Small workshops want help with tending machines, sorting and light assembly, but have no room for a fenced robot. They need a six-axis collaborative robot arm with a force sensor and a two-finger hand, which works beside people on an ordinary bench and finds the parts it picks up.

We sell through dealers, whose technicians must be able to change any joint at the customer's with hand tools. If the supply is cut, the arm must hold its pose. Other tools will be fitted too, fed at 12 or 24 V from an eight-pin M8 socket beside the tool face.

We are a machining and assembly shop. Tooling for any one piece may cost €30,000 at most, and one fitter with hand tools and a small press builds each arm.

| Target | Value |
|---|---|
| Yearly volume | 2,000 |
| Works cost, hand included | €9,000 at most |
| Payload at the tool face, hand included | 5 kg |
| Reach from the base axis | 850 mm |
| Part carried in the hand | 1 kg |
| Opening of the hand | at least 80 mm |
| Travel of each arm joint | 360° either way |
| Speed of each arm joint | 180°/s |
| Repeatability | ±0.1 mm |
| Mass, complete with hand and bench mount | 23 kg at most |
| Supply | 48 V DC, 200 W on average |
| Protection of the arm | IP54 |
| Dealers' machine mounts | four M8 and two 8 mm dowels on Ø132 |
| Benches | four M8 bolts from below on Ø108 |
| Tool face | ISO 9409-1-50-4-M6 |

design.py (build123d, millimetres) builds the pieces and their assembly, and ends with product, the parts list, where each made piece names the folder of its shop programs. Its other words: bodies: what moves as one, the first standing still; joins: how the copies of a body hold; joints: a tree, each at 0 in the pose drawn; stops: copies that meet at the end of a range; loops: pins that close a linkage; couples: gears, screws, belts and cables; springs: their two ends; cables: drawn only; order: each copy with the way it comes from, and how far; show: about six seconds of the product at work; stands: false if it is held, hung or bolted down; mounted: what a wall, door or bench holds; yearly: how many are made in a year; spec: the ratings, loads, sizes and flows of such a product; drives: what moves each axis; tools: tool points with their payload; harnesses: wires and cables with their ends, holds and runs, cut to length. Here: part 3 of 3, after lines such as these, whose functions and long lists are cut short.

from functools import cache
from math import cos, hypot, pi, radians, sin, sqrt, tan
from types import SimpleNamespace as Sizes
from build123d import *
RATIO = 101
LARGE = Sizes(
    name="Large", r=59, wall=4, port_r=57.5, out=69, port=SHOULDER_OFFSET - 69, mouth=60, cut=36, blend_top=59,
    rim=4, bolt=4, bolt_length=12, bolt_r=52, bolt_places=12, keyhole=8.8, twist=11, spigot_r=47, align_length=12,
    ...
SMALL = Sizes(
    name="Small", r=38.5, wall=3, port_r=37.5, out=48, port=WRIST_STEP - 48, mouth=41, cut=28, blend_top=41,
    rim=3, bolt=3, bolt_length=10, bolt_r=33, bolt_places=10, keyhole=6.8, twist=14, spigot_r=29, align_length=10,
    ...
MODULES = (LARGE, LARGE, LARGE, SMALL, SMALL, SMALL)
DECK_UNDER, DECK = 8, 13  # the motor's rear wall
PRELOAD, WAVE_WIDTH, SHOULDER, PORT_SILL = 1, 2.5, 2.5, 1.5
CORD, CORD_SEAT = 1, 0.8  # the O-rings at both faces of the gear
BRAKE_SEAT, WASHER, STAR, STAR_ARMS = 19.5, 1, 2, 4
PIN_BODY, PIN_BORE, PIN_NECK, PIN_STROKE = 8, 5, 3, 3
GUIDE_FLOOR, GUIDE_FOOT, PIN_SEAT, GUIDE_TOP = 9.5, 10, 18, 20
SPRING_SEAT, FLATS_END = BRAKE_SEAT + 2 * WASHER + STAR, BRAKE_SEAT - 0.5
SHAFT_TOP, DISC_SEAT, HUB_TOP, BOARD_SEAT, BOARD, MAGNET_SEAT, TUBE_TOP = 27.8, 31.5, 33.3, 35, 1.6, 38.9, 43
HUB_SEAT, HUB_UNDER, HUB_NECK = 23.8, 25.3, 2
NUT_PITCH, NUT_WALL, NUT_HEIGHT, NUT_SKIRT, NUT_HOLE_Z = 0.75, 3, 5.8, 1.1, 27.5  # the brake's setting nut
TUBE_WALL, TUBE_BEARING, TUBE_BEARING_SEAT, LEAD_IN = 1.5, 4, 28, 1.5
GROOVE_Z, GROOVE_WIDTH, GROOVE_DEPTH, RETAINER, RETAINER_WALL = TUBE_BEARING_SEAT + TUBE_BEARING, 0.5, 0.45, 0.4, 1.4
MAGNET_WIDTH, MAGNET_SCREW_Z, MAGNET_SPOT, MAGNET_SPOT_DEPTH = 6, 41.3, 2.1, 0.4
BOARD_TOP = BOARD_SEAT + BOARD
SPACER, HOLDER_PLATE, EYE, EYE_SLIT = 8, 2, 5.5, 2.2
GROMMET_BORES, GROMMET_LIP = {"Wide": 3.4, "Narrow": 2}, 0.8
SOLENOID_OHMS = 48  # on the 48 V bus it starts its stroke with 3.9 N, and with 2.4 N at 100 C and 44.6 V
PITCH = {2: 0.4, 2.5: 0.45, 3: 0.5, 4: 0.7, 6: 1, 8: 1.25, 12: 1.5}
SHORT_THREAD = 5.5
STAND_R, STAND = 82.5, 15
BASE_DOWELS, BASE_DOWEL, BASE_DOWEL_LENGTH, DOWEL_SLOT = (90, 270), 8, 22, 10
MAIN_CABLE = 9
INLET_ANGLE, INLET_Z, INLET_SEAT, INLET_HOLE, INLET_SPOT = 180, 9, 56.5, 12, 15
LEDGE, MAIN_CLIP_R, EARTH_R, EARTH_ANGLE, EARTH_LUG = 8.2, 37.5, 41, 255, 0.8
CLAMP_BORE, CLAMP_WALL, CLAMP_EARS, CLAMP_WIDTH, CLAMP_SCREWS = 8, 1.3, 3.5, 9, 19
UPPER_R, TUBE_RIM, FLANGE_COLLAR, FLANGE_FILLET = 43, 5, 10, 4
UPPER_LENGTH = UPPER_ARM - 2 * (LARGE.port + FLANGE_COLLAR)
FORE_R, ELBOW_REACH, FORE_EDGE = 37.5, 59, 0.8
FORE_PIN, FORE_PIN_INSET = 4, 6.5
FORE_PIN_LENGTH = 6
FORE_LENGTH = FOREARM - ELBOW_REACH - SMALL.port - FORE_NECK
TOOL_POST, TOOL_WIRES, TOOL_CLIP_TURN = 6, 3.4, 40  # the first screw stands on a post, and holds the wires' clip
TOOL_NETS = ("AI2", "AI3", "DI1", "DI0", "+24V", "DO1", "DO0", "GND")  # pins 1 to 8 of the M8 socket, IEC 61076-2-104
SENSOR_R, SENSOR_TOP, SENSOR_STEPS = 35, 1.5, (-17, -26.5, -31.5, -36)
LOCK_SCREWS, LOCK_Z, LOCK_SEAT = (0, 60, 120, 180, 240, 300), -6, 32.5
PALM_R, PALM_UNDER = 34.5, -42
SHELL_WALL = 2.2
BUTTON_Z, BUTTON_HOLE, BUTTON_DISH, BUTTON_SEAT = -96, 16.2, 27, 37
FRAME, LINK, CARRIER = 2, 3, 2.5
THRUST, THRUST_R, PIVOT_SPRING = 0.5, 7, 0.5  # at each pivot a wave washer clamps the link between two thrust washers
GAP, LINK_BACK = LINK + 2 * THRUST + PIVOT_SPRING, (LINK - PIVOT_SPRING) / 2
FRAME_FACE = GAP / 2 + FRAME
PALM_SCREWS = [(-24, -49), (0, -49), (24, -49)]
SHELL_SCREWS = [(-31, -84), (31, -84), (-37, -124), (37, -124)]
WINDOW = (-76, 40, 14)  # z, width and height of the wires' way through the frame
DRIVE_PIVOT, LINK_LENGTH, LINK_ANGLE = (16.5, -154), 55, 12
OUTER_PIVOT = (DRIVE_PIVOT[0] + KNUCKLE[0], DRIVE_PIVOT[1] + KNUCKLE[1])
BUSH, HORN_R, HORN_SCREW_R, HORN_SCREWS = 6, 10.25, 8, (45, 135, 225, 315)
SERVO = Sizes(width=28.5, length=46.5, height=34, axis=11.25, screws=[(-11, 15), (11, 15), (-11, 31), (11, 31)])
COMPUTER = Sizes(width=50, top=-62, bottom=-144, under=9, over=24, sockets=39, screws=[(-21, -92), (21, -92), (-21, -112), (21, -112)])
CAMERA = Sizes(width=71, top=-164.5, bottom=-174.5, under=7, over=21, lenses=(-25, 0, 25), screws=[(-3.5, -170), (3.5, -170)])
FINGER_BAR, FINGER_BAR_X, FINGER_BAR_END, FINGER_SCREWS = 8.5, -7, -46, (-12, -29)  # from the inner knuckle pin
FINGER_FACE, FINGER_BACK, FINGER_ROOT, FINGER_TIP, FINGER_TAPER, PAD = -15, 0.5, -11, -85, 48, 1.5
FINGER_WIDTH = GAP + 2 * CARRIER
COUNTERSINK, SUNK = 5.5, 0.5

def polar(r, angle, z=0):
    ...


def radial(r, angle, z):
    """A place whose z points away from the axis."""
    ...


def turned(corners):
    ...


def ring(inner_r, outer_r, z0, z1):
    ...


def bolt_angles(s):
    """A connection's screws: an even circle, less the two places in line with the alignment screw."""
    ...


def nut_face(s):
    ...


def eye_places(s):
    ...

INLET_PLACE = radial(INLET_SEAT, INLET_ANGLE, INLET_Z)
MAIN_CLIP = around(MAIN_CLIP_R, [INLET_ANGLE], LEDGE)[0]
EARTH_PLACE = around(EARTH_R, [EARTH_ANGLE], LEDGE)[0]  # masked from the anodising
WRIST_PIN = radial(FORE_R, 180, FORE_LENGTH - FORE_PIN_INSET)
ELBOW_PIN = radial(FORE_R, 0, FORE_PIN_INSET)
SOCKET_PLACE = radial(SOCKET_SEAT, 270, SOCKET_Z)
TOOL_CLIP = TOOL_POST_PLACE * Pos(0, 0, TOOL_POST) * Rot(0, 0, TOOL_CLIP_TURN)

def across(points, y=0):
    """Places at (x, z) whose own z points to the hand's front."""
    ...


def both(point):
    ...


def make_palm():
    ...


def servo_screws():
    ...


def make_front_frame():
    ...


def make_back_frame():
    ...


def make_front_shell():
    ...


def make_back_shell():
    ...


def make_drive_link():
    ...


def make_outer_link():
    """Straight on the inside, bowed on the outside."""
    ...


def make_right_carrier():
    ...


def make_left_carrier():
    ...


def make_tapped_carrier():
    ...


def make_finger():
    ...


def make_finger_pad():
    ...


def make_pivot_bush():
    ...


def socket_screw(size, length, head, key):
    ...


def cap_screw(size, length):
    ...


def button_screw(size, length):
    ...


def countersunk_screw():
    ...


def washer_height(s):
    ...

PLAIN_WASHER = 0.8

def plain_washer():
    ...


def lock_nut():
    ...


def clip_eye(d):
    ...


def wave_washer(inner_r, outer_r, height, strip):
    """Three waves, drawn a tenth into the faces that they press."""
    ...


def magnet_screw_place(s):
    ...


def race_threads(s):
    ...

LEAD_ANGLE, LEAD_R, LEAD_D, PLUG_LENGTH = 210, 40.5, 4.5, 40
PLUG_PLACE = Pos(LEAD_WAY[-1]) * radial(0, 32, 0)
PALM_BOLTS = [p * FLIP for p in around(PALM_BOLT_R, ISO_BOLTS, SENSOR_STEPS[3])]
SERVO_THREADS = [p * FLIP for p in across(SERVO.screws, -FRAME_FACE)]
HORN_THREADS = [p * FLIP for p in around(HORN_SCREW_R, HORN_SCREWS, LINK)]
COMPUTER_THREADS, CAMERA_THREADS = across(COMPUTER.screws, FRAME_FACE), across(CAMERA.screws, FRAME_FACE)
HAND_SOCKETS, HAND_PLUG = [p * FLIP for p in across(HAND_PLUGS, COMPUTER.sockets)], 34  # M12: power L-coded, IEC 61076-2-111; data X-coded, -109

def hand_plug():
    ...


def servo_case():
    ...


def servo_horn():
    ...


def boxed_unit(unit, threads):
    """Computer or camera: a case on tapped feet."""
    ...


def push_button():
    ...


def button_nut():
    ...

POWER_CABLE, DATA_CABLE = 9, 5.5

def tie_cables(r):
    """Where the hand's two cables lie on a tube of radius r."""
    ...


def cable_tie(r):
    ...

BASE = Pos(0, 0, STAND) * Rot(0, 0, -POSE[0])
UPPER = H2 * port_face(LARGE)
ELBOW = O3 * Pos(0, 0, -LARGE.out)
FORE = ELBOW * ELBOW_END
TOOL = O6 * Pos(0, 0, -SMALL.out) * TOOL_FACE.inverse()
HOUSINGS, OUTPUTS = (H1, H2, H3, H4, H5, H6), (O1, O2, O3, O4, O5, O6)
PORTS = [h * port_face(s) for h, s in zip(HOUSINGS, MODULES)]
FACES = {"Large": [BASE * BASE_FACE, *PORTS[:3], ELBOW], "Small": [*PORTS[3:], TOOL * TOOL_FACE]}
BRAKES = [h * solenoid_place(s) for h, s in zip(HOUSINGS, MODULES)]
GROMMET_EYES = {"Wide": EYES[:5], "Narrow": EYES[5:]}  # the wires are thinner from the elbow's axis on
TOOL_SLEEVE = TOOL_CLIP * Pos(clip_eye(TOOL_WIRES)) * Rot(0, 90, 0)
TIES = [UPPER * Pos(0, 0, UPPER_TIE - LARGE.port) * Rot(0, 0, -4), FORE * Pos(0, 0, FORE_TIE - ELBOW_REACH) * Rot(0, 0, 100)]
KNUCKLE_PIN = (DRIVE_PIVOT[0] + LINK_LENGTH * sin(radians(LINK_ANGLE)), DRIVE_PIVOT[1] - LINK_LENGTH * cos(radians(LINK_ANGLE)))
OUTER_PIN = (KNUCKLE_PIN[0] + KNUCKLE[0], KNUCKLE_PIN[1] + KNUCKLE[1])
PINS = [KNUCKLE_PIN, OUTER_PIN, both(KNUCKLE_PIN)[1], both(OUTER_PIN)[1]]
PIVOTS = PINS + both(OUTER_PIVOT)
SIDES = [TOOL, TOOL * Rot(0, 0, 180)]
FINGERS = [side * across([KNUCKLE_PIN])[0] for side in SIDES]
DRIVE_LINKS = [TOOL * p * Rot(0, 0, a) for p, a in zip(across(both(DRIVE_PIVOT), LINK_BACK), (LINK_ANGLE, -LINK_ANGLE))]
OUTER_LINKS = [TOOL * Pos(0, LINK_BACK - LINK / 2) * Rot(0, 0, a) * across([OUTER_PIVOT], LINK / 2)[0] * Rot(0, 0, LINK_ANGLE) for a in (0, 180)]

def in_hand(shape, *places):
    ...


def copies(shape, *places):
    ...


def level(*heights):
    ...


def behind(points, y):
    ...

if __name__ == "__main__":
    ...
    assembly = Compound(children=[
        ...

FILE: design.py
        TOOL * PLUG_PLACE * turned([(0, 0), (2.8, 0), (2.8, PLUG_LENGTH - 4), (2.2, PLUG_LENGTH - 4), (2.2, PLUG_LENGTH, 0.8), (0, PLUG_LENGTH)]),  # Sensor plug-1
        *in_hand(cap_screw(3, 6), *[radial(LOCK_SEAT, a, LOCK_Z) for a in LOCK_SCREWS]),  # Sensor screw
        TOOL * make_palm(),  # Palm-1
        *in_hand(cap_screw(4, 12), *[Pos(0, 0, PALM_UNDER - SENSOR_STEPS[3]) * p for p in PALM_BOLTS]),  # Palm screw
        *in_hand(make_front_frame(), *across([(0, 0)], -GAP / 2)),  # Front frame
        *in_hand(make_back_frame(), *across([(0, 0)], FRAME_FACE)),  # Back frame
        *in_hand(make_pivot_bush(), *across(PIVOTS + SHELL_SCREWS, GAP / 2)),  # Pivot bush
        *in_hand(ring(BUSH / 2 + 0.1, THRUST_R, 0, THRUST), *across(PIVOTS, LINK_BACK - LINK), *behind(PIVOTS, LINK_BACK)),  # Thrust washer
        *in_hand(wave_washer(BUSH / 2 + 0.2, THRUST_R - 1, PIVOT_SPRING, 0.2), *across(PIVOTS, GAP / 2)),  # Pivot wave washer
        *in_hand(button_screw(4, 16), *across(PINS, -FINGER_WIDTH / 2 - PLAIN_WASHER), *behind(both(OUTER_PIVOT) + PALM_SCREWS, FRAME_FACE)),  # Hand screw
        *in_hand(lock_nut(), *behind(PINS, FINGER_WIDTH / 2), *across(both(OUTER_PIVOT) + PALM_SCREWS, -FRAME_FACE)),  # Hand nut
        *in_hand(plain_washer(), *across(PINS, -FINGER_WIDTH / 2)),  # Pivot washer
        *in_hand(servo_case(), *[Pos(x, 0, z) for x, z in both(DRIVE_PIVOT)]),  # Servo case
        *copies(servo_horn(), *DRIVE_LINKS),  # Servo horn
        *in_hand(button_screw(2.5, 6), *behind(servo_screws(), -GAP / 2), *across(COMPUTER.screws + CAMERA.screws, GAP / 2)),  # Unit screw
        *copies(make_drive_link(), *DRIVE_LINKS),  # Drive link
        *[link * Pos(0, 0, -LINK) * p * cap_screw(2, 5) for link in DRIVE_LINKS for p in HORN_THREADS],  # Horn screw
        *copies(make_outer_link(), *OUTER_LINKS),  # Outer link
        FINGERS[0] * Pos(0, 0, GAP / 2) * make_right_carrier(),  # Right carrier-1
        FINGERS[1] * Pos(0, 0, -FINGER_WIDTH / 2) * make_left_carrier(),  # Left carrier-1
        *copies(make_tapped_carrier(), FINGERS[0] * Pos(0, 0, -FINGER_WIDTH / 2), FINGERS[1] * Pos(0, 0, GAP / 2)),  # Tapped carrier
        *copies(make_finger(), *FINGERS),  # Finger
        *in_hand(countersunk_screw(), *across([(side * (KNUCKLE_PIN[0] + FINGER_BAR_X), KNUCKLE_PIN[1] + y) for side in (1, -1) for y in FINGER_SCREWS], SUNK - FINGER_WIDTH / 2)),  # Finger screw
        *copies(make_finger_pad(), *[f * Pos(FINGER_FACE, FINGER_TIP) * Rot(0, -90, 0) for f in FINGERS]),  # Finger pad
        TOOL * boxed_unit(COMPUTER, COMPUTER_THREADS),  # Hand computer-1
        TOOL * boxed_unit(CAMERA, CAMERA_THREADS),  # Depth camera-1
        TOOL * make_front_shell(),  # Front shell-1
        TOOL * make_back_shell(),  # Back shell-1
        *in_hand(socket_screw(2.9, 19, [(1.45, 0), (2.75, 0), (2.75, 2.4, 0.9)], 2), *behind(SHELL_SCREWS, FRAME_FACE + SHELL_WALL)),  # Shell screw
        *in_hand(push_button(), *across([(0, BUTTON_Z)], -BUTTON_SEAT)),  # Push button
        *in_hand(ring(4.8, 6.6, 0.8, 1.8), *across([(0, BUTTON_Z)], -BUTTON_SEAT)),  # Button lens
        *in_hand(button_nut(), *across([(0, BUTTON_Z)], -BUTTON_SEAT)),  # Button nut
        *in_hand(hand_plug(), *HAND_SOCKETS),  # Hand plug
        TIES[0] * cable_tie(UPPER_R),  # Upper arm tie-1
        TIES[1] * cable_tie(FORE_R),  # Forearm tie-1
    ])


# ================================================================ Product
AXES = ("base", "shoulder", "elbow", "wrist 1", "wrist 2", "wrist 3")
LINKS = ("foot", "shoulder link", "upper arm", "forearm", "wrist 1 link", "wrist 2 link", "hand")
HANDS = ("right", "left")


def at(frame, *point):
    return [round(v, 4) for v in (frame * Pos(*point or (0, 0, 0))).position]


def way(frame, *direction):
    return [round(v, 6) for v in (frame * Pos(*direction or (0, 0, 1))).position - frame.position]


def named(piece, first, last=None):
    return [f"{piece}-{n}" for n in range(first, (last or first) + 1)]


def each(k, piece, count=1):
    """The copies of a joint piece in joint k."""
    return named(f"{MODULES[k].name} {piece}", k % 3 * count + 1, (k % 3 + 1) * count)


def one(k, piece):
    return each(k, piece)[0]


def made(name, material, finish, **more):
    return {name: {"folder": name.lower().replace(" ", "_"), "material": material, "finish": finish, **more}}

def bought(what, finish, grams, material="steel C45", **more):
    return {"bought": what, "finish": finish, "material": material, "grams": grams, **more}


def threads(size, depth, places, male=False, pitch=None):
    return [{"male": male, "d": size, "pitch": pitch or PITCH[size], "from": at(p), "to": at(p, 0, 0, -depth)} for p in places]


def spacer_threads(size, length):
    return threads(size, length, [Pos()], True) + threads(size, SHORT_THREAD, level(length))


def joint_pieces(s):
    n, large = s.name, s is LARGE
    gear = f"strain wave reducer SHG-{s.gear_size}-100-2SO with crossed roller bearing"
    motor = "frameless brushless motor 76 x 24, 48 V 400 W, 0.127 Nm/A" if large else "frameless brushless motor 50 x 15, 48 V 70 W, 0.1 Nm/A"
    thin = f"thin-section ball bearing {s.tube_bearing}-ZZ, {2 * s.tube_r:g} x {2 * s.tube_bearing_r:g} x {TUBE_BEARING}"
    disc = "ball bearing disc spring {outer} x {inner} x {strip}, free height {free}, {newtons} N at {fitted}".format(**vars(s.spring))
    return {
        **made(f"{n} housing", "aluminium A356", "#6b6d6e paint"),
        **made(f"{n} cap", "PC-ABS", "#101012 plastic"),
        **made(f"{n} gasket", "rubber NBR", "black rubber"),
        **made(f"{n} output flange", "aluminium 7075-T6", "aluminium"),
        **made(f"{n} wire tube", "aluminium 6061-T6", "aluminium"),
        **made(f"{n} bearing plate", "aluminium 6061-T6", "aluminium"),
        **made(f"{n} motor shaft", "alloy steel 42CrMo4", "steel"),
        **made(f"{n} encoder hub", "free-cutting steel 11SMnPb30", "blackened steel", threads=threads(s.nut_thread, DISC_SEAT - HUB_UNDER, level(DISC_SEAT), True, NUT_PITCH)),
        **made(f"{n} brake nut", "aluminium 6061-T6", "aluminium", threads=threads(s.nut_thread, NUT_HEIGHT, level(nut_face(s) + NUT_HEIGHT), pitch=NUT_PITCH)),
        **made(f"{n} brake spacer", "aluminium 6061-T6", "aluminium"),
        **made(f"{n} friction washer", "phosphor bronze", "phosphor bronze"),
        **made(f"{n} brake star", "spring steel", "blackened steel"),
        **made(f"{n} drive board", "FR4", "green plastic"),
        **made(f"{n} cable holder", "PA6", "white plastic"),
        **made(f"{n} slide ring", "PTFE", "grey plastic", flexible=True),
        **made(f"{n} flat ring", "rubber NBR", "black rubber"),
        f"{n} flexspline": bought(gear, "steel", 130 if large else 35),
        f"{n} crossed roller outer ring": bought(gear, "steel", 480 if large else 150),
        f"{n} crossed roller inner ring": bought(gear, "steel", 420 if large else 110, threads=threads(s.bolt, 2.5 * s.bolt, race_threads(s))),
        f"{n} circular spline": bought(gear, "blackened steel", 170 if large else 40),
        f"{n} wave generator": bought(gear, "steel", 170 if large else 40),
        f"{n} stator": bought(motor, "copper", 630 if large else 170),
        f"{n} rotor": bought(motor, "blackened steel", 138 if large else 35),
        f"{n} bearing inner ring": {"bought": f"BEARING {s.bearing}"},
        f"{n} bearing outer ring": {"bought": f"BEARING {s.bearing}"},
        f"{n} tube bearing inner ring": bought(thin, "steel", 1.7 if large else 1.3, "bearing steel 100Cr6"),
        f"{n} tube bearing outer ring": bought(thin, "steel", 2.3 if large else 1.8, "bearing steel 100Cr6"),
        f"{n} bearing wave spring": bought(f"wave washer {2 * (s.wave_r - WAVE_WIDTH):g} x {2 * s.wave_r:g} x {s.wave_strip} for a {2 * s.bearing_r:g} mm bearing, free height 2, 30 N at {PRELOAD}", "steel", 0.8 if large else 0.35, "spring steel", flexible=True),
        f"{n} brake disc spring": bought(disc, "steel", 5.1 if large else 1.4, "spring steel", flexible=True),
        f"{n} motor seal": bought(f"shaft seal {2 * s.journal_r:g} x {2 * s.motor_seal_r:g} x {s.seal_width} NBR", "black rubber", 2, "rubber NBR"),
        f"{n} output seal": bought(f"shaft seal {2 * s.nose_r:g} x {2 * s.output_seal_r:g} x {s.seal_width} NBR", "black rubber", 2, "rubber NBR"),
        f"{n} housing O-ring": {"bought": f"ORING {2 * (s.brim_seal_r - CORD):g}x{CORD}"},
        f"{n} output O-ring": {"bought": f"ORING {2 * (s.spline_seal_r - CORD):g}x{CORD}"},
        f"{n} code disc": bought(f"reflective optical code disc {2 * s.journal_r + 16:g} mm", "chrome", 3, "stainless steel 304"),
        f"{n} encoder magnet ring": bought(f"absolute encoder magnet ring on a hub, {2 * s.tube_r} x {2 * (s.tube_r + MAGNET_WIDTH)}", "dark grey paint", 7 if large else 5, threads=threads(2, MAGNET_WIDTH, [magnet_screw_place(s)])),
        f"{n} magnet screw": {"bought": f"ISO4026 M2x{MAGNET_WIDTH}"},
        f"{n} brake nut screw": bought(f"set screw M2x{NUT_WALL} with a brass tip", "blackened steel", 0.06, threads=threads(2, NUT_WALL, [Pos()], True)),
        f"{n} retaining ring": bought(f"light internal retaining ring for a bore of {2 * s.tube_bearing_r:g}, {RETAINER} thick", "steel", 0.28 if large else 0.22, "spring steel", flexible=True),
        f"{n} gear screw": {"bought": f"ISO4762 M{s.bolt}x{s.gear_screw_length}"},
        f"{n} output screw": {"bought": f"ISO4762 M{s.bolt}x{s.ring_screw_length}"},
        f"{n} front cap screw": {"bought": f"ISO4762 M3x{min(s.cap_screws.values())}", "finish": "stainless steel"},
        f"{n} rear cap screw": {"bought": f"ISO4762 M3x{max(s.cap_screws.values())}", "finish": "stainless steel"},
        f"{n} alignment screw": {"bought": f"ISO7380 M3x{s.align_length}", "finish": "stainless steel"},
        f"{n} flange screw": bought(f"hexagon head screw M{s.bolt}x{s.bolt_length} with captive washer", "stainless steel", 2 if large else 1, threads=threads(s.bolt, s.bolt_length - washer_height(s), [Pos()], True)),
    }


SENSOR, SERVO_UNIT = "six-axis force and torque sensor 200 N", "bus servo, 12 V, 4.1 Nm, 12-bit encoder"
SOLENOID_UNIT = f"push solenoid for board mounting, cone pole, {SOLENOID_OHMS} ohm, 1.5 W held, pulled in on 48 V, {PIN_STROKE} mm stroke"
pieces = {
    **joint_pieces(LARGE),
    **joint_pieces(SMALL),
    **{k: v for name in ("Base plate", "Upper arm tube", "Tube flange", "Forearm tube", "Forearm flange", "Tool flange", "Adapter plate") for k, v in made(name, "aluminium 6061-T6", "aluminium").items()},
    **{k: v for name in ("Palm", "Front frame", "Back frame", "Drive link", "Outer link", "Right carrier", "Left carrier", "Tapped carrier") for k, v in made(name, "aluminium 7075-T6", "aluminium").items()},
    **made("Stand plate", "aluminium 6061-T6", "#1c1e26 paint"),
    **made("Elbow piece", "aluminium A356", "#6b6d6e paint"),
    **made("Brake pin", "alloy steel 42CrMo4", "steel"),
    **made("Brake spring", "spring steel", "steel"),
    **made("Tool board", "FR4", "green plastic"),
    **made("Pivot bush", "brass C360", "brass"),
    **made("Front shell", "ABS", "#151515 plastic"),
    **made("Back shell", "ABS", "#151515 plastic"),
    **made("Finger", "PA6-GF30", "#c0201a plastic"),
    **made("Finger pad", "rubber NBR", "black rubber"),
    "Base bolt": {"bought": "ISO7380 M8x20", "finish": "stainless steel"},
    "Base dowel": {"bought": f"ISO2338 {BASE_DOWEL}x{BASE_DOWEL_LENGTH}"},
    "Cable grommet": bought("lipped sleeve grommet for a 9 mm cable in a 12 mm hole", "black rubber", 2, "rubber NBR"),
    "Main cable clip": bought(f"two-screw cord clamp in two halves, closes to {CLAMP_BORE} mm", "zinc steel", 5, "zinc"),
    "Clip screw": {"bought": "ISO7380 M3x8"},
    "Earth screw": {"bought": "ISO7380 M4x6", "finish": "zinc steel"},
    "Earth washer": {"bought": "ISO7089 M4"},
    "Board spacer": bought("hexagon spacer M3 x 8, male and female", "brass", 1.8, "brass C360", threads=spacer_threads(3, SPACER)),
    "Holder screw": {"bought": "ISO7380 M3x6"},
    "Brake pin bush": bought("wrapped plain bush 8 x 10 x 10, steel-backed PTFE", "zinc steel", 2),
    "Forearm pin": bought(f"solid grooved pin DIN 1473 {FORE_PIN} x {FORE_PIN_LENGTH}", "blackened steel", 0.58, "free-cutting steel 11SMnPb30"),
    "Tool clip post": bought("hexagon spacer M2.5 x 6, male and female", "brass", 1.1, "brass C360", threads=spacer_threads(2.5, TOOL_POST)),
    "Tool link clip": bought("nylon cable clip, 3.2 mm", "black plastic", 0.15, "PA6"),
    "Tool link sleeve": bought("split silicone cable sleeve 2 x 3.4 x 8", "grey rubber", 0.06, "silicone"),
    **{f"{size} wire grommet": bought(f"split silicone grommet, bore {bore}, for a {EYE} mm hole", "grey rubber", 0.1, "silicone") for size, bore in GROMMET_BORES.items()},
    "Thrust washer": bought("filled PTFE thrust washer 6.2 x 14 x 0.5", "grey plastic", 0.14, "PTFE"),
    "Pivot wave washer": bought(f"wave washer 6.4 x 12 x 0.2, free height 0.8, 40 N at {PIVOT_SPRING}", "steel", 0.13, "spring steel", flexible=True),
    "Tool board screw": {"bought": "ISO4762 M2.5x6"},
    "Tool dowel": {"bought": "ISO2338 6x16"},
    "Adapter screw": {"bought": "ISO7380 M6x16"},
    "Sensor screw": {"bought": "ISO4762 M3x6", "finish": "stainless steel"},
    "Palm screw": {"bought": "ISO4762 M4x12"},
    "Hand screw": {"bought": "ISO7380 M4x16", "finish": "stainless steel"},
    "Hand nut": {"bought": "ISO10511 M4"},
    "Pivot washer": {"bought": "ISO7089 M4", "finish": "blackened steel"},
    "Unit screw": {"bought": "ISO7380 M2.5x6"},
    "Horn screw": {"bought": "ISO4762 M2x5"},
    "Finger screw": {"bought": "ISO10642 M2x10", "finish": "stainless steel"},
    "Shell screw": {"bought": "TAPPING 2.9x19"},
    "Upper arm tie": bought("cable tie 4.8 x 370", "#d8301c plastic", 2, "PA6", flexible=True),
    "Forearm tie": bought("cable tie 4.8 x 300", "#d8301c plastic", 2, "PA6", flexible=True),
    "Brake solenoid": bought(SOLENOID_UNIT, "zinc steel", 10),
    "Solenoid plunger": bought(SOLENOID_UNIT, "steel", 2),
    "Tool socket": bought("M8 panel socket, 8 pins, with leads", "chrome", 6, "brass C360", threads=threads(8, 8, [Pos()], True, 0.5) + threads(8, 5, [Pos(0, 0, 7)], True, 1)),
    "Dust cap": bought("M8 dust cap", "chrome", 3, "brass C360", threads=threads(8, 5, [Pos(0, 0, 7)], pitch=1)),
    "Sensor base": bought(SENSOR, "aluminium", 80, "aluminium 6061-T6"),
    "Sensor body": bought(SENSOR, "black paint", 130, "aluminium 6061-T6", threads=threads(4, 8, PALM_BOLTS)),
    "Sensor guard ring": bought(SENSOR, "aluminium", 16, "aluminium 6061-T6"),
    "Sensor pigtail": bought(SENSOR, "black rubber", 3, "rubber"),
    "Sensor plug": bought(SENSOR, "brass", 5, "brass C360"),
    "Servo case": bought(SERVO_UNIT, "black paint", 78, "aluminium 6061-T6", threads=threads(2.5, 5, SERVO_THREADS)),
    "Servo horn": bought(SERVO_UNIT, "steel", 4, threads=threads(2, 2, HORN_THREADS)),
    "Hand computer": bought("embedded computer, 12 V 10 W, whose servo bus has a separate supply input", "dark grey paint", 130, "aluminium 6061-T6", threads=threads(2.5, 5, COMPUTER_THREADS) + threads(12, 9, HAND_SOCKETS, pitch=1)),
    "Hand plug": bought("moulded M12 cable plug", "black plastic", 9, "PA6", threads=threads(12, 7, [Pos()], True, 1)),
    "Depth camera": bought("stereo depth camera module with infrared projector, 5 V 2 W", "dark grey paint", 22, "aluminium 6061-T6", threads=threads(2.5, 5, CAMERA_THREADS)),
    "Push button": bought("16 mm push button with red light ring, 12 V", "chrome", 14, "stainless steel 304", threads=threads(16, 12, [Pos()], True, 1)),
    "Button lens": bought("16 mm push button with red light ring, 12 V", "#ff4020 plastic", 0.08, "PC"),
    "Button nut": bought("panel nut M16 x 1", "chrome", 3, "brass C360", threads=threads(16, 3, [Pos(0, 0, -SHELL_WALL)], pitch=1)),
}


def face_screws(s, n):
    """The screw ring of the nth connection of that size."""
    count = len(bolt_angles(s))
    return named(f"{s.name} flange screw", (n - 1) * count + 1, n * count)


def connection(s, *numbers):
    return [name for n in numbers for name in face_screws(s, n) + named(f"{s.name} alignment screw", n)]


def step(names, frame, direction=(0, 0, 1), travel=60, **more):
    return {"put": [names] if isinstance(names, str) else names, "from": way(frame, *direction), "travel": travel, **more}


def on_board(k, piece):
    return named(piece, 3 * k + 1, 3 * k + 3)


def grommet_in(k, side):
    return next(f"{size} wire grommet-{eyes.index((k, side)) + 1}" for size, eyes in GROMMET_EYES.items() if (k, side) in eyes)


def holder_grommets(k):
    return [grommet_in(k, side) for side in eye_places(MODULES[k])]


def lid_screws(k):
    return each(k, "front cap screw", 2) + each(k, "rear cap screw", len(MODULES[k].cap_screws) - 2)


def pivot_washers(n):
    """Those of the nth pair of pivots: right fingertip, left fingertip, frame."""
    return [f"{piece}-{first + k}" for piece, first in (("Thrust washer", 0), ("Thrust washer", len(PIVOTS)), ("Pivot wave washer", 0)) for k in (2 * n - 1, 2 * n)]


BELOW, FRONT, BACK = (0, 0, -1), (0, -1, 0), (0, 1, 0)
SENSOR_PARTS = ["Sensor base-1", "Sensor body-1", "Sensor guard ring-1", "Sensor pigtail-1", "Sensor plug-1"]
bodies = {
    "foot": [
        "Stand plate-1", "Base plate-1", *named("Base dowel", 1, 2), *named("Base bolt", 1, 4), *connection(LARGE, 1),
        "Cable grommet-1", "Main cable clip-1", *named("Clip screw", 1, 2), "Earth washer-1", "Earth screw-1",
    ],
    "shoulder link": connection(LARGE, 2),
    "upper arm": ["Upper arm tube-1", *named("Tube flange", 1, 2), "Upper arm tie-1", *connection(LARGE, 3, 4)],
    "forearm": ["Elbow piece-1", "Forearm tube-1", "Forearm flange-1", *named("Forearm pin", 1, 2), "Forearm tie-1", "Small slide ring-4", "Small flat ring-4", *connection(LARGE, 5), *connection(SMALL, 1)],
    "wrist 1 link": connection(SMALL, 2),
    "wrist 2 link": connection(SMALL, 3),
    "hand": [
        "Tool flange-1", "Tool board-1", *named("Tool board screw", 1, 3), "Tool socket-1", "Dust cap-1", *connection(SMALL, 4), "Adapter plate-1", "Tool dowel-1", *named("Adapter screw", 1, 4),
        *SENSOR_PARTS, *named("Sensor screw", 1, 6), "Palm-1", *named("Palm screw", 1, 4), "Front frame-1", "Back frame-1", *named("Pivot bush", 5, 10), *named("Hand screw", 5, 9), *named("Hand nut", 5, 9),
        *named("Servo case", 1, 2), *named("Unit screw", 1, 14), "Hand computer-1", "Depth camera-1", "Front shell-1", "Back shell-1", *named("Shell screw", 1, 4), "Push button-1", "Button lens-1", "Button nut-1",
        *named("Hand plug", 1, 2), "Tool clip post-1", "Tool link clip-1", "Tool link sleeve-1", *pivot_washers(3),
    ],
}
# Screws in tapped metal go in with thread-locker; the hand's pivots have lock nuts.
joins = [
    ["Tube flange-1", "Upper arm tube-1", "weld"], ["Tube flange-2", "Upper arm tube-1", "weld"], ["Forearm tube-1", "Elbow piece-1", "glue"], ["Forearm flange-1", "Forearm tube-1", "glue"],
    ["Tool dowel-1", "Adapter plate-1", "press"],  # tapped in, m6 in H7, and shut in at both ends
    *([pin, "Stand plate-1", "press"] for pin in named("Base dowel", 1, 2)), *([pin, "Forearm tube-1", "press"] for pin in named("Forearm pin", 1, 2)), ["Cable grommet-1", "Base plate-1", "press"],
    ["Upper arm tie-1", "Upper arm tube-1", "tie"], ["Forearm tie-1", "Forearm tube-1", "tie"], ["Tool link clip-1", "Tool link sleeve-1", "clamp"],
]
joints, inner_joints, drives, brake_drives, couples, stops, springs, loops, order = [], [], [], [], [], [], [], [], []

for k, (axis, s, frame) in enumerate(zip(AXES, MODULES, HOUSINGS)):
    # The first two joints stand on their outputs, and their housings turn; the others are carried by their housings.
    case, output, sense = (LINKS[k + 1], LINKS[k], 1) if k < 2 else (LINKS[k], LINKS[k + 1], -1)
    shell_, shaft, board, plate, flange, tube, hub = (one(k, p) for p in ("housing", "motor shaft", "drive board", "bearing plate", "output flange", "wire tube", "encoder hub"))
    inner_rings, outer_rings, washers = each(k, "bearing inner ring", 2), each(k, "bearing outer ring", 2), each(k, "friction washer", 2)
    disc, nut, nut_screw, retainer = (one(k, p) for p in ("brake disc spring", "brake nut", "brake nut screw", "retaining ring"))
    pin, bush, spring, coil, core = (f"{p}-{k + 1}" for p in ("Brake pin", "Brake pin bush", "Brake spring", "Brake solenoid", "Solenoid plunger"))
    gear_screws, output_screws, spacers = each(k, "gear screw", s.gear_screws), each(k, "output screw", s.ring_screws), on_board(k, "Board spacer")
    tube_rings = [one(k, f"tube bearing {which} ring") for which in ("inner", "outer")]
    bodies[case] += [
        shell_, board, plate, coil, bush, spring, *outer_rings, *gear_screws, *spacers, *on_board(k, "Holder screw"), *holder_grommets(k), *lid_screws(k),
        *(one(k, p) for p in ("cap", "gasket", "stator", "bearing wave spring", "motor seal", "housing O-ring", "flexspline", "crossed roller outer ring", "cable holder", "slide ring", "flat ring")),
    ]
    bodies[output] += [flange, tube, tube_rings[0], *output_screws, *(one(k, p) for p in ("crossed roller inner ring", "circular spline", "output seal", "output O-ring", "encoder magnet ring", "magnet screw"))]
    bodies[f"{axis} rotor"] = [shaft, hub, tube_rings[1], *inner_rings, *washers, disc, nut, nut_screw, retainer, *(one(k, p) for p in ("rotor", "wave generator", "brake spacer", "code disc"))]
    bodies[f"{axis} brake star"] = each(k, "brake star")
    bodies[f"{axis} brake pin"] = [pin, core]  # the plunger only bears on the pin
    joins += [
        [one(k, "stator"), shell_, "glue"], [one(k, "rotor"), shaft, "glue"], [one(k, "wave generator"), shaft, "press"], [hub, shaft, "press"], [one(k, "code disc"), hub, "glue"],
        *([r, shaft, "press"] for r in inner_rings), [plate, shell_, "press"], [one(k, "motor seal"), plate, "press"], [one(k, "output seal"), flange, "press"],
        [outer_rings[0], plate, "glue"], [tube, flange, "glue"], [tube_rings[1], hub, "glue"], [retainer, hub, "snap"], [bush, shell_, "press"], [coil, board, "solder"],
        *([g, one(k, "cable holder"), "snap"] for g in holder_grommets(k)),
    ]
    # No joint has a stop: the controller ends its range, and must keep the folded forearm off the base.
    joints += [{"name": axis, "type": "hinge", "on": LINKS[k], "moves": LINKS[k + 1], "at": at(frame), "axis": way(frame, 0, 0, sense), "range": [-360, 360]}]
    inner_joints += [
        {"name": f"{axis} motor", "type": "hinge", "on": case, "moves": f"{axis} rotor", "at": at(frame), "axis": way(frame, *BELOW)},
        {"name": f"{axis} brake slip", "type": "hinge", "on": f"{axis} rotor", "moves": f"{axis} brake star", "at": at(frame, 0, 0, BRAKE_SEAT + WASHER + STAR / 2), "axis": way(frame), "holds_by": [washers[1], one(k, "brake star")]},
        {"name": f"{axis} brake", "type": "slide", "on": case, "moves": f"{axis} brake pin", "at": at(BRAKES[k], 0, 0, PIN_SEAT), "axis": way(frame), "range": [0, PIN_STROKE]},
    ]
    couples += [{"follows": f"{axis} motor", "drive": axis, "ratio": RATIO, "between": [one(k, "wave generator"), one(k, "circular spline")], "unit": True}]
    # Rated: 10 A x 0.127 Nm/A x 101 x 0.8 in the large joints, and the gear's mean limit, at 1.73 A, in the small ones.
    drives += [{"joint": axis, "by": [one(k, "stator"), one(k, "rotor")], "rated": 102 if s is LARGE else 14, "peak": 150 if s is LARGE else 28, "speed": 180, "brake": True}]
    brake_drives += [{"joint": f"{axis} brake", "by": [coil, core], "rated": 1.5, "peak": 3, "speed": 100}]
    stops += [{"joint": f"{axis} brake", "at": end, "between": [core, coil]} for end in (0, PIN_STROKE)]
    springs += [{"copy": spring, "from": [case, at(BRAKES[k], 0, 0, GUIDE_FLOOR)], "to": [f"{axis} brake pin", at(BRAKES[k], 0, 0, PIN_SEAT)]}]
    order += [
        {"group": f"{axis} shaft", "steps": [{"put": [shaft]}, step(one(k, "rotor"), frame, BELOW, 80), step([inner_rings[0], outer_rings[0]], frame, BELOW), step([inner_rings[1], outer_rings[1]], frame)]},
        {"group": f"{axis} plate", "steps": [{"put": [plate]}, step(one(k, "motor seal"), frame, travel=20)]},
        {"group": f"{axis} output", "steps": [{"put": [flange]}, step([one(k, "output seal"), one(k, "output O-ring")], frame, travel=20)]},
        {"group": f"{axis} board", "steps": [{"put": [board]}, step([coil, core], frame, travel=20)]},
        {"group": f"{axis} joint", "steps": [
            {"put": [shell_]}, step(bush, frame), step(one(k, "stator"), frame, BELOW, 80), step(one(k, "bearing wave spring"), frame, BELOW, 90), step(f"@{axis} shaft", frame, BELOW, 105), step(f"@{axis} plate", frame, BELOW),
            # The hub is pressed while the shaft's nose stands on the anvil, and the wave generator while the hub does: no press force passes the balls.
            *(step(name, frame) for name in (spring, pin, one(k, "brake spacer"), washers[0], one(k, "brake star"), washers[1], disc, hub, nut)), step(nut_screw, frame, (-1, 0, 0), 5),
            step(one(k, "housing O-ring"), frame, BELOW), step([one(k, p) for p in ("flexspline", "crossed roller outer ring", "crossed roller inner ring", "circular spline", "wave generator")], frame, BELOW),
            step(gear_screws, frame, BELOW), step(f"@{axis} output", frame, BELOW), step(output_screws, frame, BELOW), step(tube_rings, frame), step(retainer, frame), step(tube, frame, BELOW, 125),
            *(step(names, frame) for names in (one(k, "code disc"), f"@{axis} board", spacers, one(k, "encoder magnet ring"))), step(one(k, "magnet screw"), frame, (-1, 0, 0), 8),
        ]},
    ]

FINGER_RANGE = [-LINK_ANGLE, 48]  # from shut to 95 mm open
for n, (hand, side) in enumerate(zip(HANDS, SIDES), 1):
    pivot = way(side, *FRONT)
    bodies[f"{hand} drive link"] = [f"Drive link-{n}", f"Servo horn-{n}", *named("Horn screw", 4 * n - 3, 4 * n)]
    bodies[f"{hand} outer link"] = [f"Outer link-{n}"]
    bodies[f"{hand} fingertip"] = [
        f"{hand.title()} carrier-1", f"Tapped carrier-{n}", f"Finger-{n}", f"Finger pad-{n}", *pivot_washers(n),
        *(name for p in ("Finger screw", "Pivot bush", "Hand screw", "Hand nut", "Pivot washer") for name in named(p, 2 * n - 1, 2 * n)),
    ]
    joins += [[f"Finger pad-{n}", f"Finger-{n}", "glue"]]
    joints += [
        {"name": f"{hand} finger", "type": "hinge", "on": "hand", "moves": f"{hand} drive link", "at": at(side * across([DRIVE_PIVOT])[0]), "axis": pivot, "range": FINGER_RANGE},
        {"name": f"{hand} knuckle", "type": "hinge", "on": f"{hand} drive link", "moves": f"{hand} fingertip", "at": at(side * across([KNUCKLE_PIN])[0]), "axis": pivot},
        {"name": f"{hand} guide", "type": "hinge", "on": "hand", "moves": f"{hand} outer link", "at": at(side * across([OUTER_PIVOT])[0]), "axis": pivot},
    ]
    loops += [{"between": [f"{hand} outer link", f"{hand} fingertip"], "at": at(side * across([OUTER_PIN])[0]), "axis": pivot}]
    drives += [{"joint": f"{hand} finger", "by": [f"Servo case-{n}", f"Servo horn-{n}"], "rated": 0.8, "peak": 4.1, "speed": 270}]
    order += [{"group": f"{hand} finger", "steps": [{"put": [f"Finger-{n}"]}, step(f"Finger pad-{n}", side, (-1, 0, 0), 10)]}]


def bayonet(group, s, n, sense):
    """The nth connection is closed over its started screws and twisted home. The screws are then tightened crosswise through the open seam,
    with an open-ended torque spanner (M4 3 Nm, M3 1.3 Nm), and the alignment screw locks it. sense: 1 if the group brings the keyholes, -1 if the screws."""
    face = FACES[s.name][n - 1]
    return [step(group, face, (0, 0, sense), 30, turn={"at": at(face), "axis": way(face), "angle": -sense * s.twist}), step(f"{s.name} alignment screw-{n}", face, (1, 0, 0), 20)]


def tube_screws(n):
    """Five from each side, brought in beside the tube."""
    face, screws = FACES["Large"][n - 1], face_screws(LARGE, n)
    return [{"put": half, "path": [way(face, 0, 0, 20), way(face, 0, side * 60, 0)]} for half, side in ((screws[:5], 1), (screws[5:], -1))]


def with_screws(group, s, n):
    return {"group": f"{group} with screws", "steps": [{"put": [f"@{group}"]}, step(face_screws(s, n), FACES[s.name][n - 1], travel=20)]}


order += [
    {"group": "upper tube", "steps": [{"put": ["Upper arm tube-1"]}, step("Tube flange-1", PORTS[1], BELOW, 20), step("Tube flange-2", PORTS[2], BELOW, 20)]},
    {"group": "forearm", "steps": [
        {"put": ["Elbow piece-1"]}, step("Forearm tube-1", FORE), step("Forearm pin-1", FORE * ELBOW_PIN, travel=20),
        step("Forearm flange-1", FORE), step("Forearm pin-2", FORE * WRIST_PIN, travel=20), step(face_screws(LARGE, 5), ELBOW, travel=20),
    ]},
    *(with_screws(f"wrist {n} joint", SMALL, n) for n in (1, 2, 3)),
    {"group": "tool clip", "steps": [{"put": ["Tool link clip-1"]}, step("Tool link sleeve-1", TOOL * TOOL_SLEEVE, BELOW, 12)]},
    {"group": "tool flange", "steps": [
        {"put": ["Tool flange-1"]}, step("Tool board-1", TOOL), step([*named("Tool board screw", 1, 2), "Tool clip post-1"], TOOL), step("Tool socket-1", TOOL, FRONT, 20), step("Dust cap-1", TOOL, FRONT, 20),
        step("@tool clip", TOOL), step("Tool board screw-3", TOOL), step(face_screws(SMALL, 4), TOOL, travel=20),
    ]},
    {"group": "adapter", "steps": [{"put": ["Adapter plate-1"]}, step("Tool dowel-1", TOOL, travel=20)]},
    {"group": "back frame", "steps": [{"put": ["Back frame-1"]}, step(["Hand computer-1", "Depth camera-1"], TOOL, BACK), step(named("Unit screw", 9, 14), TOOL, FRONT)]},
    {"group": "front shell", "steps": [{"put": ["Front shell-1"]}, step(["Push button-1", "Button lens-1"], TOOL, FRONT), step("Button nut-1", TOOL, BACK)]},
    {"group": "palm", "steps": [{"put": SENSOR_PARTS}, step("Palm-1", TOOL, BELOW), step(named("Palm screw", 1, 4), TOOL, BELOW)]},
    {"group": "hand", "steps": [
        {"put": ["Front frame-1"]}, *(step([f"Servo case-{n}", f"Servo horn-{n}"], TOOL, FRONT) for n in (1, 2)), step(named("Unit screw", 1, 8), TOOL, BACK),
        *(step(named(*batch), TOOL, BACK) for batch in (
            ("Drive link", 1, 2), ("Horn screw", 1, 8), ("Pivot bush", 5, 10), ("Thrust washer", 5, 6), ("Outer link", 1, 2), ("Thrust washer", 11, 12), ("Pivot wave washer", 5, 6),
        )),
        step("@back frame", TOOL, BACK), step("@palm", TOOL), step(named("Hand screw", 5, 9), TOOL, BACK), step(named("Hand nut", 5, 9), TOOL, FRONT),
        *(step(named(*batch), TOOL, BACK) for batch in (("Pivot bush", 1, 4), ("Thrust washer", 7, 10), ("Pivot wave washer", 1, 4), ("Tapped carrier", 1, 2))),
        *(step(names, TOOL, FRONT) for names in (named("Thrust washer", 1, 4), "@right finger", "@left finger", ["Right carrier-1", "Left carrier-1"], named("Finger screw", 1, 4))),
        step(named("Pivot washer", 1, 4), TOOL, FRONT), step(named("Hand screw", 1, 4), TOOL, FRONT), step(named("Hand nut", 1, 4), TOOL, BACK),
        step("@front shell", TOOL, FRONT), step("Back shell-1", TOOL, BACK), step(named("Shell screw", 1, 4), TOOL, BACK),
    ]},
    {"put": ["Stand plate-1"]}, step(named("Base dowel", 1, 2), BASE), step("Base plate-1", BASE), step(named("Base bolt", 1, 4), BASE), step("Cable grommet-1", BASE * INLET_PLACE),
    *(step(name, BASE) for name in ("Main cable clip-1", named("Clip screw", 1, 2), "Earth washer-1", "Earth screw-1")), step(face_screws(LARGE, 1), BASE, travel=20),
    *bayonet("@base joint", LARGE, 1, 1),
    step(face_screws(LARGE, 2), PORTS[0], travel=20), *bayonet("@shoulder joint", LARGE, 2, 1),
    step("@upper tube", UPPER), *tube_screws(3), step("Large alignment screw-3", UPPER, (1, 0, 0), 20),
    step("@elbow joint", UPPER), *tube_screws(4), step("Large alignment screw-4", UPPER, (1, 0, 0), 20),
    *bayonet("@forearm", LARGE, 5, -1),
    *(part for n in (1, 2, 3) for part in bayonet(f"@wrist {n} joint with screws", SMALL, n, -1)),
    *bayonet("@tool flange", SMALL, 4, -1),
    *(step(names, frame, travel=70) for k, frame in enumerate(HOUSINGS) for names in (one(k, "cable holder"), on_board(k, "Holder screw"), holder_grommets(k), one(k, "gasket"), one(k, "cap"), lid_screws(k))),
    # The slit slide rings open over their seams; the whole flat rings are stretched over the joints before these meet, and slid home here
    *({"put": named(f"Large {band}", 1, 3) + named(f"Small {band}", 1, 4), "in_place": how} for band, how in (("slide ring", "opened"), ("flat ring", "threaded"))),
    step("@adapter", TOOL, BELOW), step(named("Adapter screw", 1, 4), TOOL, BELOW), step("@hand", TOOL, BELOW),
    *(step(f"Sensor screw-{n}", TOOL, polar(1, a), 8) for n, a in enumerate(LOCK_SCREWS, 1)),
    step(named("Hand plug", 1, 2), TOOL, BACK, 30), {"put": ["Upper arm tie-1", "Forearm tie-1"], "in_place": "tied"},
]

# ---------------------------------------------------------------- Wiring
# 48 V, 4.2 A mean, 12 A at most and 20 A for a second: from the control cabinet, which has a slow 12 A fuse, shares that power among
#   the joints, cuts it by its stop buttons and burns what braking gives back. It goes by the main cable to the base's board, and on
#   from board to board by XT30. A 5 A fuse on the elbow's board guards the AWG22, AWG24 and Nano-Fit of wrists and tool board.
#   The three large boards are alike: in base and shoulder that fused socket stays empty.
# A joint's 360 degrees of twist fall on the stretch from the grommet to the wire tube's foot: 128 mm and 2810 degrees a metre in a large joint,
#   107 mm and 3360 in a small one. Fine-stranded PTFE wire bears 2990 in AWG22, 3440 in AWG24 and 3950 in AWG26. So each pole passes base
#   and shoulder as three AWG22, spliced to AWG16 tails, the elbow as one AWG22 and the wrists as one AWG24; the bus is AWG26.
#   In the runs that pass a joint the supply wires lie loose, and the bus pair has a long lay. Elsewhere each pair is closely twisted.
# The main cable's earth core and screen end on the base plate; that core has more slack than the live ones, and is the last to come taut.
#   One screw of each board ties its housing to 0 V.
# 48 V on each board also feeds the brake: 1 A for 50 ms to pull in, one joint after another, then pulses of 18 % to hold.
# 12 V, 0.1 A, on each board, from its step-down converter: gate drivers. Under 41.6 V it stops, the controller with it, and the brake falls in.
# 3.3 V, 0.1 A, on each board, stepped down from 12 V: controller, bus driver, current amplifiers, encoders.
# 12 or 24 V, 0.6 A, from the tool board: the tool socket, by its leads. It is 12 V until that board's controller selects 24.
# Each motor: the three-phase bridge of its own board, by its motor leads. Each brake solenoid is soldered to that board, on its
#   switch transistor; both encoder heads sit on that board, over the code disc and under the magnet ring.
#   At power-up the magnet ring tells which of its 101 turns the motor is in, and the disc's index gives the exact angle.
# 12 V, 5 A, for the two finger servos alone: from a converter in the cabinet that hangs on the arm's 48 V, behind the stop contactors, so that
#   each stop button cuts the fingers too. It takes cores 2 and 4 of the thick outside cable (4 x 1.5 mm2) to the servo bus's own input, and the servo leads.
# 12 V, 1.5 A, not switched, from the cabinet by cores 1 and 3 of that cable: hand computer, camera and button. It has no way to the servos.
# The force sensor's pigtail ends in its own plug, which stays free until the dealer fits the cable from the box.
PLUG_REFS = {"axis power": "J1", "axis bus": "J2", "port power": "J3", "port bus": "J4", "motor": "J5", "wrist power": "J6"}
BOW_Z = 56
TOOL_EYE = (TOOL_CLIP * Pos(clip_eye(TOOL_WIRES))).position
FREE = {  # lengths between ends and holds
    "Large axis tails": 29, "Large axis splices": 21, "Large port tails": 31, "Large port splices": 26,
    "Large axis bus": 36, "Large port power": 57, "Large port bus": 28, "Large wrist power": 34, "Large motor": 44,
    "Small axis power": 29, "Small axis bus": 31, "Small port power": 29, "Small port bus": 25, "Small motor": 68,
    "Main outside": 151, "Main clip": 9, "Earth": 125, "Main cores": 22, "Base link": 172,
    "Shoulder link": 200, "Upper arm link": 428, "Forearm link": 567, "Wrist 1 link": 172, "Wrist 2 link": 173,
    "Tool link": 185, "Tool power": 15, "Tool bus": 26, "Tool socket": 23, "Right servo lead": 65, "Left servo lead": 65, "Button lead": 76, "Camera ribbon": 21,
}
BOWS = {  # from the plugs that lie flat on the board
    "Large axis tails": [(17, 9, 42), (17, 5, 49)],
    "Large port tails": [(33, 23, 44), (36, 20, 54)],
    "Large port power": [(33, 23, 44), (36, 20, 54), (42, 8, 59)],
    "Large motor": [(28, -30, 36)],
}
THICK, THIN, TWISTED = "AWG16 PTFE flex", "AWG22 silicone", {"cover": "twisted"}
ARM_WIRE, WRIST_WIRE, BUS_WIRE = (f"AWG{size} PTFE flex" for size in (22, 24, 26))
TRIPLE = [ARM_WIRE] * 3
TAIL_SPLICES = {"axis": ((13, 3.5, 55), (-6, -2, 7)), "port": ((39, 14, 57), (4, -8, 2))}  # place and direction


def board_side(k, side, tag, after, power=None, spliced=False):
    """Ends, hold and runs from the two plugs on one side of joint k's board to their eye.
    spliced: two AWG16 tails lead from the XT30 to the splices, where each pole becomes three wires."""
    s, frame, splices = MODULES[k], HOUSINGS[k], f"{tag}_splices"
    eye_x, ends, runs, pins, tails = s.eye_r * (side == "port"), {}, [], chain_pins(tag, s is LARGE and not power), []
    for end, plug in ((f"{tag}_power", power or f"{side} power"), (f"{tag}_bus", f"{side} bus")):
        x, y, _ = s.plugs[plug]
        run, to = (f"{s.name} {side} tails", splices) if spliced and "power" in plug else (f"{s.name} {plug}", tag)
        bow = BOWS.get(run, [((x + eye_x) / 2, y / 2, BOW_Z)])
        ends[end] = {"board": one(k, "drive board"), "ref": PLUG_REFS[plug], "keyed": "both sockets carry the same nets", "after": after}
        runs += [{"via": [end, FREE[run], *(at(frame, *p) for p in bow), to], **TWISTED}]
    if spliced:
        (place, along), poles = TAIL_SPLICES[side], [f"{splices}.{n}" for n in (1, 2)]
        ends[splices] = {"by": "splice", "at": at(frame, *place), "along": way(frame, *along), "body": body_of(one(k, "housing"))}
        runs += [[splices, FREE[f"{s.name} {side} splices"], tag]]
        pins, tails = poles + pins[2:], chain_wires([THICK], 12, pins, poles)
    hold = {"by": grommet_in(k, side), "at": at(frame * eye_places(s)[side], 0, 0, -HOLDER_PLATE / 2), "along": way(frame), "after": grommet_in(k, side)}
    return {"ends": ends, "holds": {tag: hold}, "runs": runs, "pins": pins, "wires": tails}


def body_of(copy):
    return next(name for name, members in bodies.items() if copy in members)


def chain_pins(tag, xt30=False):
    """+48 V, 0 V and the bus pair. An XT30 has its plus on pin 2."""
    return [f"{tag}_power.{n}" for n in ((2, 1) if xt30 else (1, 2))] + [f"{tag}_bus.{n}" for n in (1, 2)]


def down_tube(k):
    return [at(HOUSINGS[k], 0, 0, z) for z in (DECK, -MODULES[k].out)]


def up_port(k):
    s = MODULES[k]
    return [at(HOUSINGS[k], s.eye_r + 4, 0, 4), at(HOUSINGS[k], s.eye_r + 1, 0, BRAKE_SEAT)]


def chain_wires(pole, amps, first, second):
    """pole: the wires that share each pole's current."""
    kinds = [("+48V", pole, "red", amps), ("GND", pole, "black", amps), ("CANH", [BUS_WIRE], "blue", 0.05), ("CANL", [BUS_WIRE], "white", 0.05)]
    return [[net, a, b, f"{size} {colour}", load / len(sizes)] for (net, sizes, colour, load), a, b in zip(kinds, first, second) for size in sizes]


def link(name, after, first, points, second, pole, amps, plus="+48V", **cover):
    """It is threaded while the next connection is still open."""
    wires = chain_wires(pole, amps, first["pins"], second["pins"])
    return {
        "name": name, "after": after, "ends": first["ends"] | second["ends"], "holds": first["holds"] | second["holds"],
        "runs": [*first["runs"], {"via": ["in", FREE[name], *points, "out"], **cover}, *second["runs"]],
        "wires": [[plus, *wires[0][1:]], *wires[1:], *first["wires"], *second["wires"]],
    }


def motor_leads(k):
    """A joint that stands still at its rated torque has the whole current in one lead. Its peak torque takes 14.6 A, or 3.5 A in a small joint."""
    s, frame = MODULES[k], HOUSINGS[k]
    notch = polar(s.board_r - 3, s.lead_angle)[:2]
    bow = BOWS.get(f"{s.name} motor", [(*notch, SPRING_SEAT), (*notch, BOARD_TOP), (*[(a + b) / 2 for a, b in zip(notch, s.plugs["motor"])], BOW_Z)])
    return {
        "name": f"{AXES[k].capitalize()} motor leads", "after": on_board(k, "Board spacer")[-1],  # plugged then; they go in with the stator
        "ends": {"motor": {"on": one(k, "stator"), "by": "lead", "at": at(frame, *polar(s.lead_r, s.lead_angle, s.stack_top + s.turns)), "out": way(frame)}, "board": {"board": one(k, "drive board"), "ref": PLUG_REFS["motor"], "fitted_in_place": True}},
        "runs": [["motor", FREE[f"{s.name} motor"], *(at(frame, *p) for p in (polar(s.lead_r + 1, s.lead_angle, DECK), *bow)), "board"]],
        "wires": [[phase, f"motor.{n}", f"board.{n}", f"{THICK if s is LARGE else THIN} {colour}", 10 if s is LARGE else 1.73] for n, (phase, colour) in enumerate(zip("UVW", ("red", "white", "black")), 1)],
    }


def in_palm(piece, by, point, out, **more):
    return {"on": piece, "by": by, "at": at(TOOL, *point), "out": way(TOOL, *out), "row": way(TOOL, 1, 0, 0), **more}


def hand_lead(name, first, points, second, wires):
    return {
        "name": name, "after": "Hand nut-4", "ends": {"a": first, "b": second}, "runs": [["a", FREE[name], *(at(TOOL, *p) for p in points), "b"]],
        "wires": [[net, f"a.{n}", f"b.{n}", *rest] for n, (net, *rest) in enumerate(wires, 1)],
    }


INLET, EARTH = BASE * INLET_PLACE, BASE * EARTH_PLACE
LARGE_SHUT, SMALL_SHUT = ({n: f"{s.name} alignment screw-{n}" for n in range(1, len(FACES[s.name]) + 1)} for s in (LARGE, SMALL))  # the last step of each connection
SPLICES, BASE_LOOP = BASE * Pos(-10, 9, 6), [at(BASE, 5, 9, 5), at(BASE, 7, 2, 5)]
EARTH_LOOP = [at(BASE, *p) for p in ((-14, -8, 6), (5, -14, 5), (26, -9, 8), (38, -15, 11), (30, -29, 11), (14, -33, 10))]
base_side = board_side(0, "axis", "out", LARGE_SHUT[1], spliced=True)
tool_side = {
    "ends": {"out_power": {"board": "Tool board-1", "ref": "J1"}, "out_bus": {"board": "Tool board-1", "ref": "J2"}},
    "holds": {"out": {"by": "Tool link sleeve-1", "at": at(TOOL, *TOOL_EYE), "along": way(TOOL * TOOL_CLIP, -1, 0, 0)}},
    "runs": [{"via": ["out", FREE[f"Tool {plug}"], f"out_{plug}"], **TWISTED} for plug in ("power", "bus")], "pins": chain_pins("out"), "wires": [],
}
JACKET_PINS, SPLICE_PINS = ([f"{end}.{n}" for n in (1, 2, 3, 4)] for end in ("jacket", "splices"))
MAIN_WIRES = [*chain_wires([THICK], 12, JACKET_PINS, SPLICE_PINS), ["PE", "jacket.5", "earth.1", f"{THICK} green-yellow", 0]]
SERVO_TOP, SERVO_WIRES = DRIVE_PIVOT[1] + SERVO.length - SERVO.axis, [("GND", "AWG22 black", 1.5), ("+12V_SERVO", "AWG22 red", 1.5), ("DATA", "AWG22 yellow", 0.01)]

harnesses = [
    {
        "name": "Main cable", "after": "Cable grommet-1",
        "ends": {
            "cabinet": {"by": "open", "at": at(INLET, STAND + INLET_Z - MAIN_CABLE / 2 - 1, 0, 130), "out": way(INLET, *BELOW)},
            "jacket": {"by": "strip", "at": at(INLET, 0, 0, MAIN_CLIP_R - INLET_SEAT - FREE["Main clip"]), "along": way(INLET, *BELOW)},
            "earth": {"on": "Base plate-1", "by": "ring M4", "at": at(EARTH), "out": way(EARTH, *polar(1, 120)), "row": way(EARTH)},
            "splices": {"by": "splice", "at": at(SPLICES), "along": way(SPLICES, 1, 0, 0), "row": way(SPLICES, 0, 1, 0)}, **base_side["ends"],
        },
        "holds": {"clip": {"by": "Main cable clip-1", "at": at(BASE * MAIN_CLIP, 0, 0, INLET_Z - LEDGE), "along": way(INLET)}, **base_side["holds"]},
        "runs": [
            ["cabinet", FREE["Main outside"], "clip", FREE["Main clip"], "jacket"], ["jacket", FREE["Earth"], *EARTH_LOOP, "earth"],
            ["jacket", FREE["Main cores"], "splices"], ["splices", FREE["Base link"], *BASE_LOOP, *down_tube(0)[::-1], "out"], *base_side["runs"],
        ],
        "cables": [{
            "kind": "5x1.5 screened cable grey", "d": MAIN_CABLE, "from": "cabinet", "to": "jacket",
            "cores": [[net, str(n), str(n), kind.split()[-1] + " 0.14 mm2" * net.startswith("CAN"), amps] for n, (net, _, _, kind, amps) in enumerate(MAIN_WIRES, 1)],
        }],
        "wires": MAIN_WIRES + chain_wires(TRIPLE, 12, SPLICE_PINS, base_side["pins"]) + base_side["wires"],
    },
    link(
        "Shoulder link", LARGE_SHUT[1], board_side(0, "port", "in", LARGE_SHUT[1], spliced=True), (down_tube(1) + up_port(0))[::-1],
        board_side(1, "axis", "out", LARGE_SHUT[2], spliced=True), TRIPLE, 12,
    ),
    link(
        "Upper arm link", LARGE_SHUT[3], board_side(1, "port", "in", LARGE_SHUT[3]), [*up_port(1)[::-1], at(UPPER, 0, 0, UPPER_LENGTH / 2), *up_port(2)],
        board_side(2, "port", "out", LARGE_SHUT[4]), [THICK], 12, **TWISTED,
    ),
    link(
        "Forearm link", LARGE_SHUT[4], board_side(2, "axis", "in", LARGE_SHUT[4], "wrist power"), [*down_tube(2), at(ELBOW, 15, 0, -36), at(FORE), at(FORE, 0, 0, FORE_LENGTH), *up_port(3)],
        board_side(3, "port", "out", SMALL_SHUT[1]), [ARM_WIRE], 4.7, "+48V_WRIST>+48V",
    ),
    link("Wrist 1 link", SMALL_SHUT[1], board_side(3, "axis", "in", SMALL_SHUT[1]), down_tube(3) + up_port(4), board_side(4, "port", "out", SMALL_SHUT[2]), [WRIST_WIRE], 3.3),
    link("Wrist 2 link", SMALL_SHUT[2], board_side(4, "axis", "in", SMALL_SHUT[2]), down_tube(4) + up_port(5), board_side(5, "port", "out", SMALL_SHUT[3]), [WRIST_WIRE], 1.8),
    link(
        "Tool link", "Dust cap-1", board_side(5, "axis", "in", SMALL_SHUT[4]), down_tube(5) + [at(TOOL, x, y, TOOL_EYE.Z) for x, y in ((-9, 1), (-13, 12), (-2, 22), (11, 23))],
        tool_side, [WRIST_WIRE], 0.4,
    ),
    *(motor_leads(k) for k in range(len(AXES))),
    {
        "name": "Tool socket leads", "after": "Tool socket-1",
        "ends": {"socket": {"on": "Tool socket-1", "by": "lead", "at": at(TOOL * SOCKET_PLACE, 0, 0, -8), "out": way(TOOL, *BACK)}, "board": {"board": "Tool board-1", "ref": "J3", "fitted_in_place": True}},
        "runs": [["socket", FREE["Tool socket"], "board"]],
        "wires": [[net, f"socket.{n}", f"board.{n}", f"AWG28 {colour}", 0.01 if net[1] == "I" else 0.6] for n, (net, colour) in enumerate(zip(TOOL_NETS, "white brown green yellow grey pink blue red".split()), 1)],
    },
    *(
        hand_lead(
            f"{hand.title()} servo lead", in_palm("Hand computer-1", "JST EH 3", (side * 13, COMPUTER.under, WINDOW[0]), FRONT, keyed="one bus, either socket serves"), [(side * 15, -18, WINDOW[0] - 10)],
            in_palm(f"Servo case-{n}", "JST EH 3", (side * DRIVE_PIVOT[0], -22, SERVO_TOP), (0, 0, 1)), SERVO_WIRES,
        )
        for n, (hand, side) in enumerate(zip(HANDS, (1, -1)), 1)
    ),
    hand_lead(
        "Button lead", in_palm("Hand computer-1", "JST PH 4", (0, COMPUTER.under, WINDOW[0]), FRONT), [(0, -14, WINDOW[0] + 6), (0, -24, WINDOW[0] - 2), (0, -9, BUTTON_Z + 8)],
        in_palm("Push button-1", "lead", (0, 20 - BUTTON_SEAT, BUTTON_Z), BACK), [(net, f"AWG28 {colour}", 0.02) for net, colour in (("SWITCH", "white"), ("COMMON", "blue"), ("+12V", "red"), ("LAMP", "black"))],
    ),
    {
        **hand_lead("Camera ribbon", in_palm("Hand computer-1", "FFC 20", (0, 14, COMPUTER.bottom), BELOW), [], in_palm("Depth camera-1", "FFC 20", (0, 14, CAMERA.top), (0, 0, 1)), []),
        "cables": [{"kind": "FFC 20-way 0.5 pitch", "from": "a", "to": "b", "amps": 0.4}],
    },
]

# The hand's two ready-made cables hang outside, by both ties and on over the bench's edge. Between the ties each makes a loop of 570 mm
# back under the elbow, of which the straight arm takes 515. From plug to forearm each has 545 mm or more, in a loop behind the hand;
# half a turn of one wrist axis takes 490 at most
# The joints' ranges are the arm's own. While this hand is tied on, the controller's joint limits keep the elbow between folded and 20 degrees
# past straight, and the wrists to those turns. No outside cable follows whole turns, so these are drawn and not laid as harnesses
HANGING = [  # the points of each: behind the hand, the forearm's and the upper arm's half of the elbow loop, and beyond the last tie
    (
        [[40, -228, 360], [-20, -190, 300], [-85, -150, 335], [-78, -122, 425], [-22, -107, 475]],
        [[1, 5, 488], [-3, 127, 461]], [[43, 133, 431], [106, 59, 412], [142, 32, 373], [173, 24, 283]],
        [[215, 8, 160], [228, 27, 85], [226, 10, 26]],
    ),
    (
        [[58, -232, 338], [-5, -170, 280], [-50, -112, 292], [-27, -85, 340], [13, -85, 376], [39, -95, 432]],
        [[0, -11, 475], [-37, 62, 447]], [[-40, 97, 401], [-14, 97, 352], [22, 71, 331], [89, -10, 329], [138, -18, 299]],
        [[213, -6, 174], [218, 10, 100], [219, 13, 27]],
    ),
]
cables = [
    {"d": d, "finish": "black rubber", "through": [
        ["hand", at(TOOL * plug, 0, 0, HAND_PLUG), way(TOOL * plug)], *(["forearm", p] for p in wrist),
        ["forearm", at(TIES[1], *tie_cables(FORE_R)[n]), way(TIES[1], *BELOW)], *(["forearm", p] for p in fore), *(["upper arm", p] for p in upper),
        ["upper arm", at(TIES[0], *tie_cables(UPPER_R)[n]), way(TIES[0], *BELOW)], *(["upper arm", p] for p in tail),
    ]}
    for n, (d, plug, (wrist, fore, upper, tail)) in enumerate(zip((POWER_CABLE, DATA_CABLE), HAND_SOCKETS, HANGING))
]


def grip(opening):
    return {f"{hand} finger": opening for hand in HANDS}


product = {
    "name": "Six-axis collaborative robot arm with two-finger hand",
    "yearly": 2000,
    "pieces": pieces,
    "bodies": bodies,
    "joins": joins,
    "joints": joints + inner_joints,
    "couples": couples,
    "loops": loops,
    "stops": stops,
    "springs": springs,
    "drives": drives + brake_drives,
    # The arm's 5 kg are rated at its flange, hand included. This hand presses with 13 N at its servos' rated torque, and so carries 1 kg at a grip of 0.38, but not once a stop or a power cut takes their supply.
    # The two ratings do not add up: the hand and its load are part of the 5 kg. That load acts on the pad's gripping face.
    "tools": [{"on": "Tool flange-1", "at": at(TOOL), "payload_kg": 5}, {"on": "Finger pad-1", "at": at(FINGERS[0], FINGER_FACE - PAD, FINGER_TIP + FINGER_TAPER / 2, 0), "payload_kg": 1}],
    "harnesses": harnesses,
    "cables": cables,
    "order": order,
    "show": [
        {"move": {"base": -30, "shoulder": 30, "elbow": 8, "wrist 1": -22, "wrist 3": -90, **grip(FINGER_RANGE[1])}, "seconds": 1.4},
        {"move": grip(-4), "seconds": 0.5},
        {"move": {"base": 15, "shoulder": 5, "elbow": -15, "wrist 1": -30, "wrist 2": 50, "wrist 3": 0}, "seconds": 1.3},
        {"move": {"base": 50, "shoulder": 54, "elbow": 43, "wrist 1": -11, "wrist 2": 0, "wrist 3": 90}, "seconds": 1.3},
        {"move": grip(30), "seconds": 0.5},
        {"move": {**dict.fromkeys(AXES, 0), **grip(0)}, "seconds": 1.4},
    ],
    "stands": False,
    "mounted": ["Stand plate-1"],
    "spec": {
        "grams": 20200,  # 18.4 kg of arm, and estimates of 1.1 kg for sensor and hand and 0.7 kg for the stand plate
        "volts": 48, "watts": 200,
        "mates": [["Base plate-1", "PCD 132"], ["Tool flange-1", "PCD 50"]],
    },
}
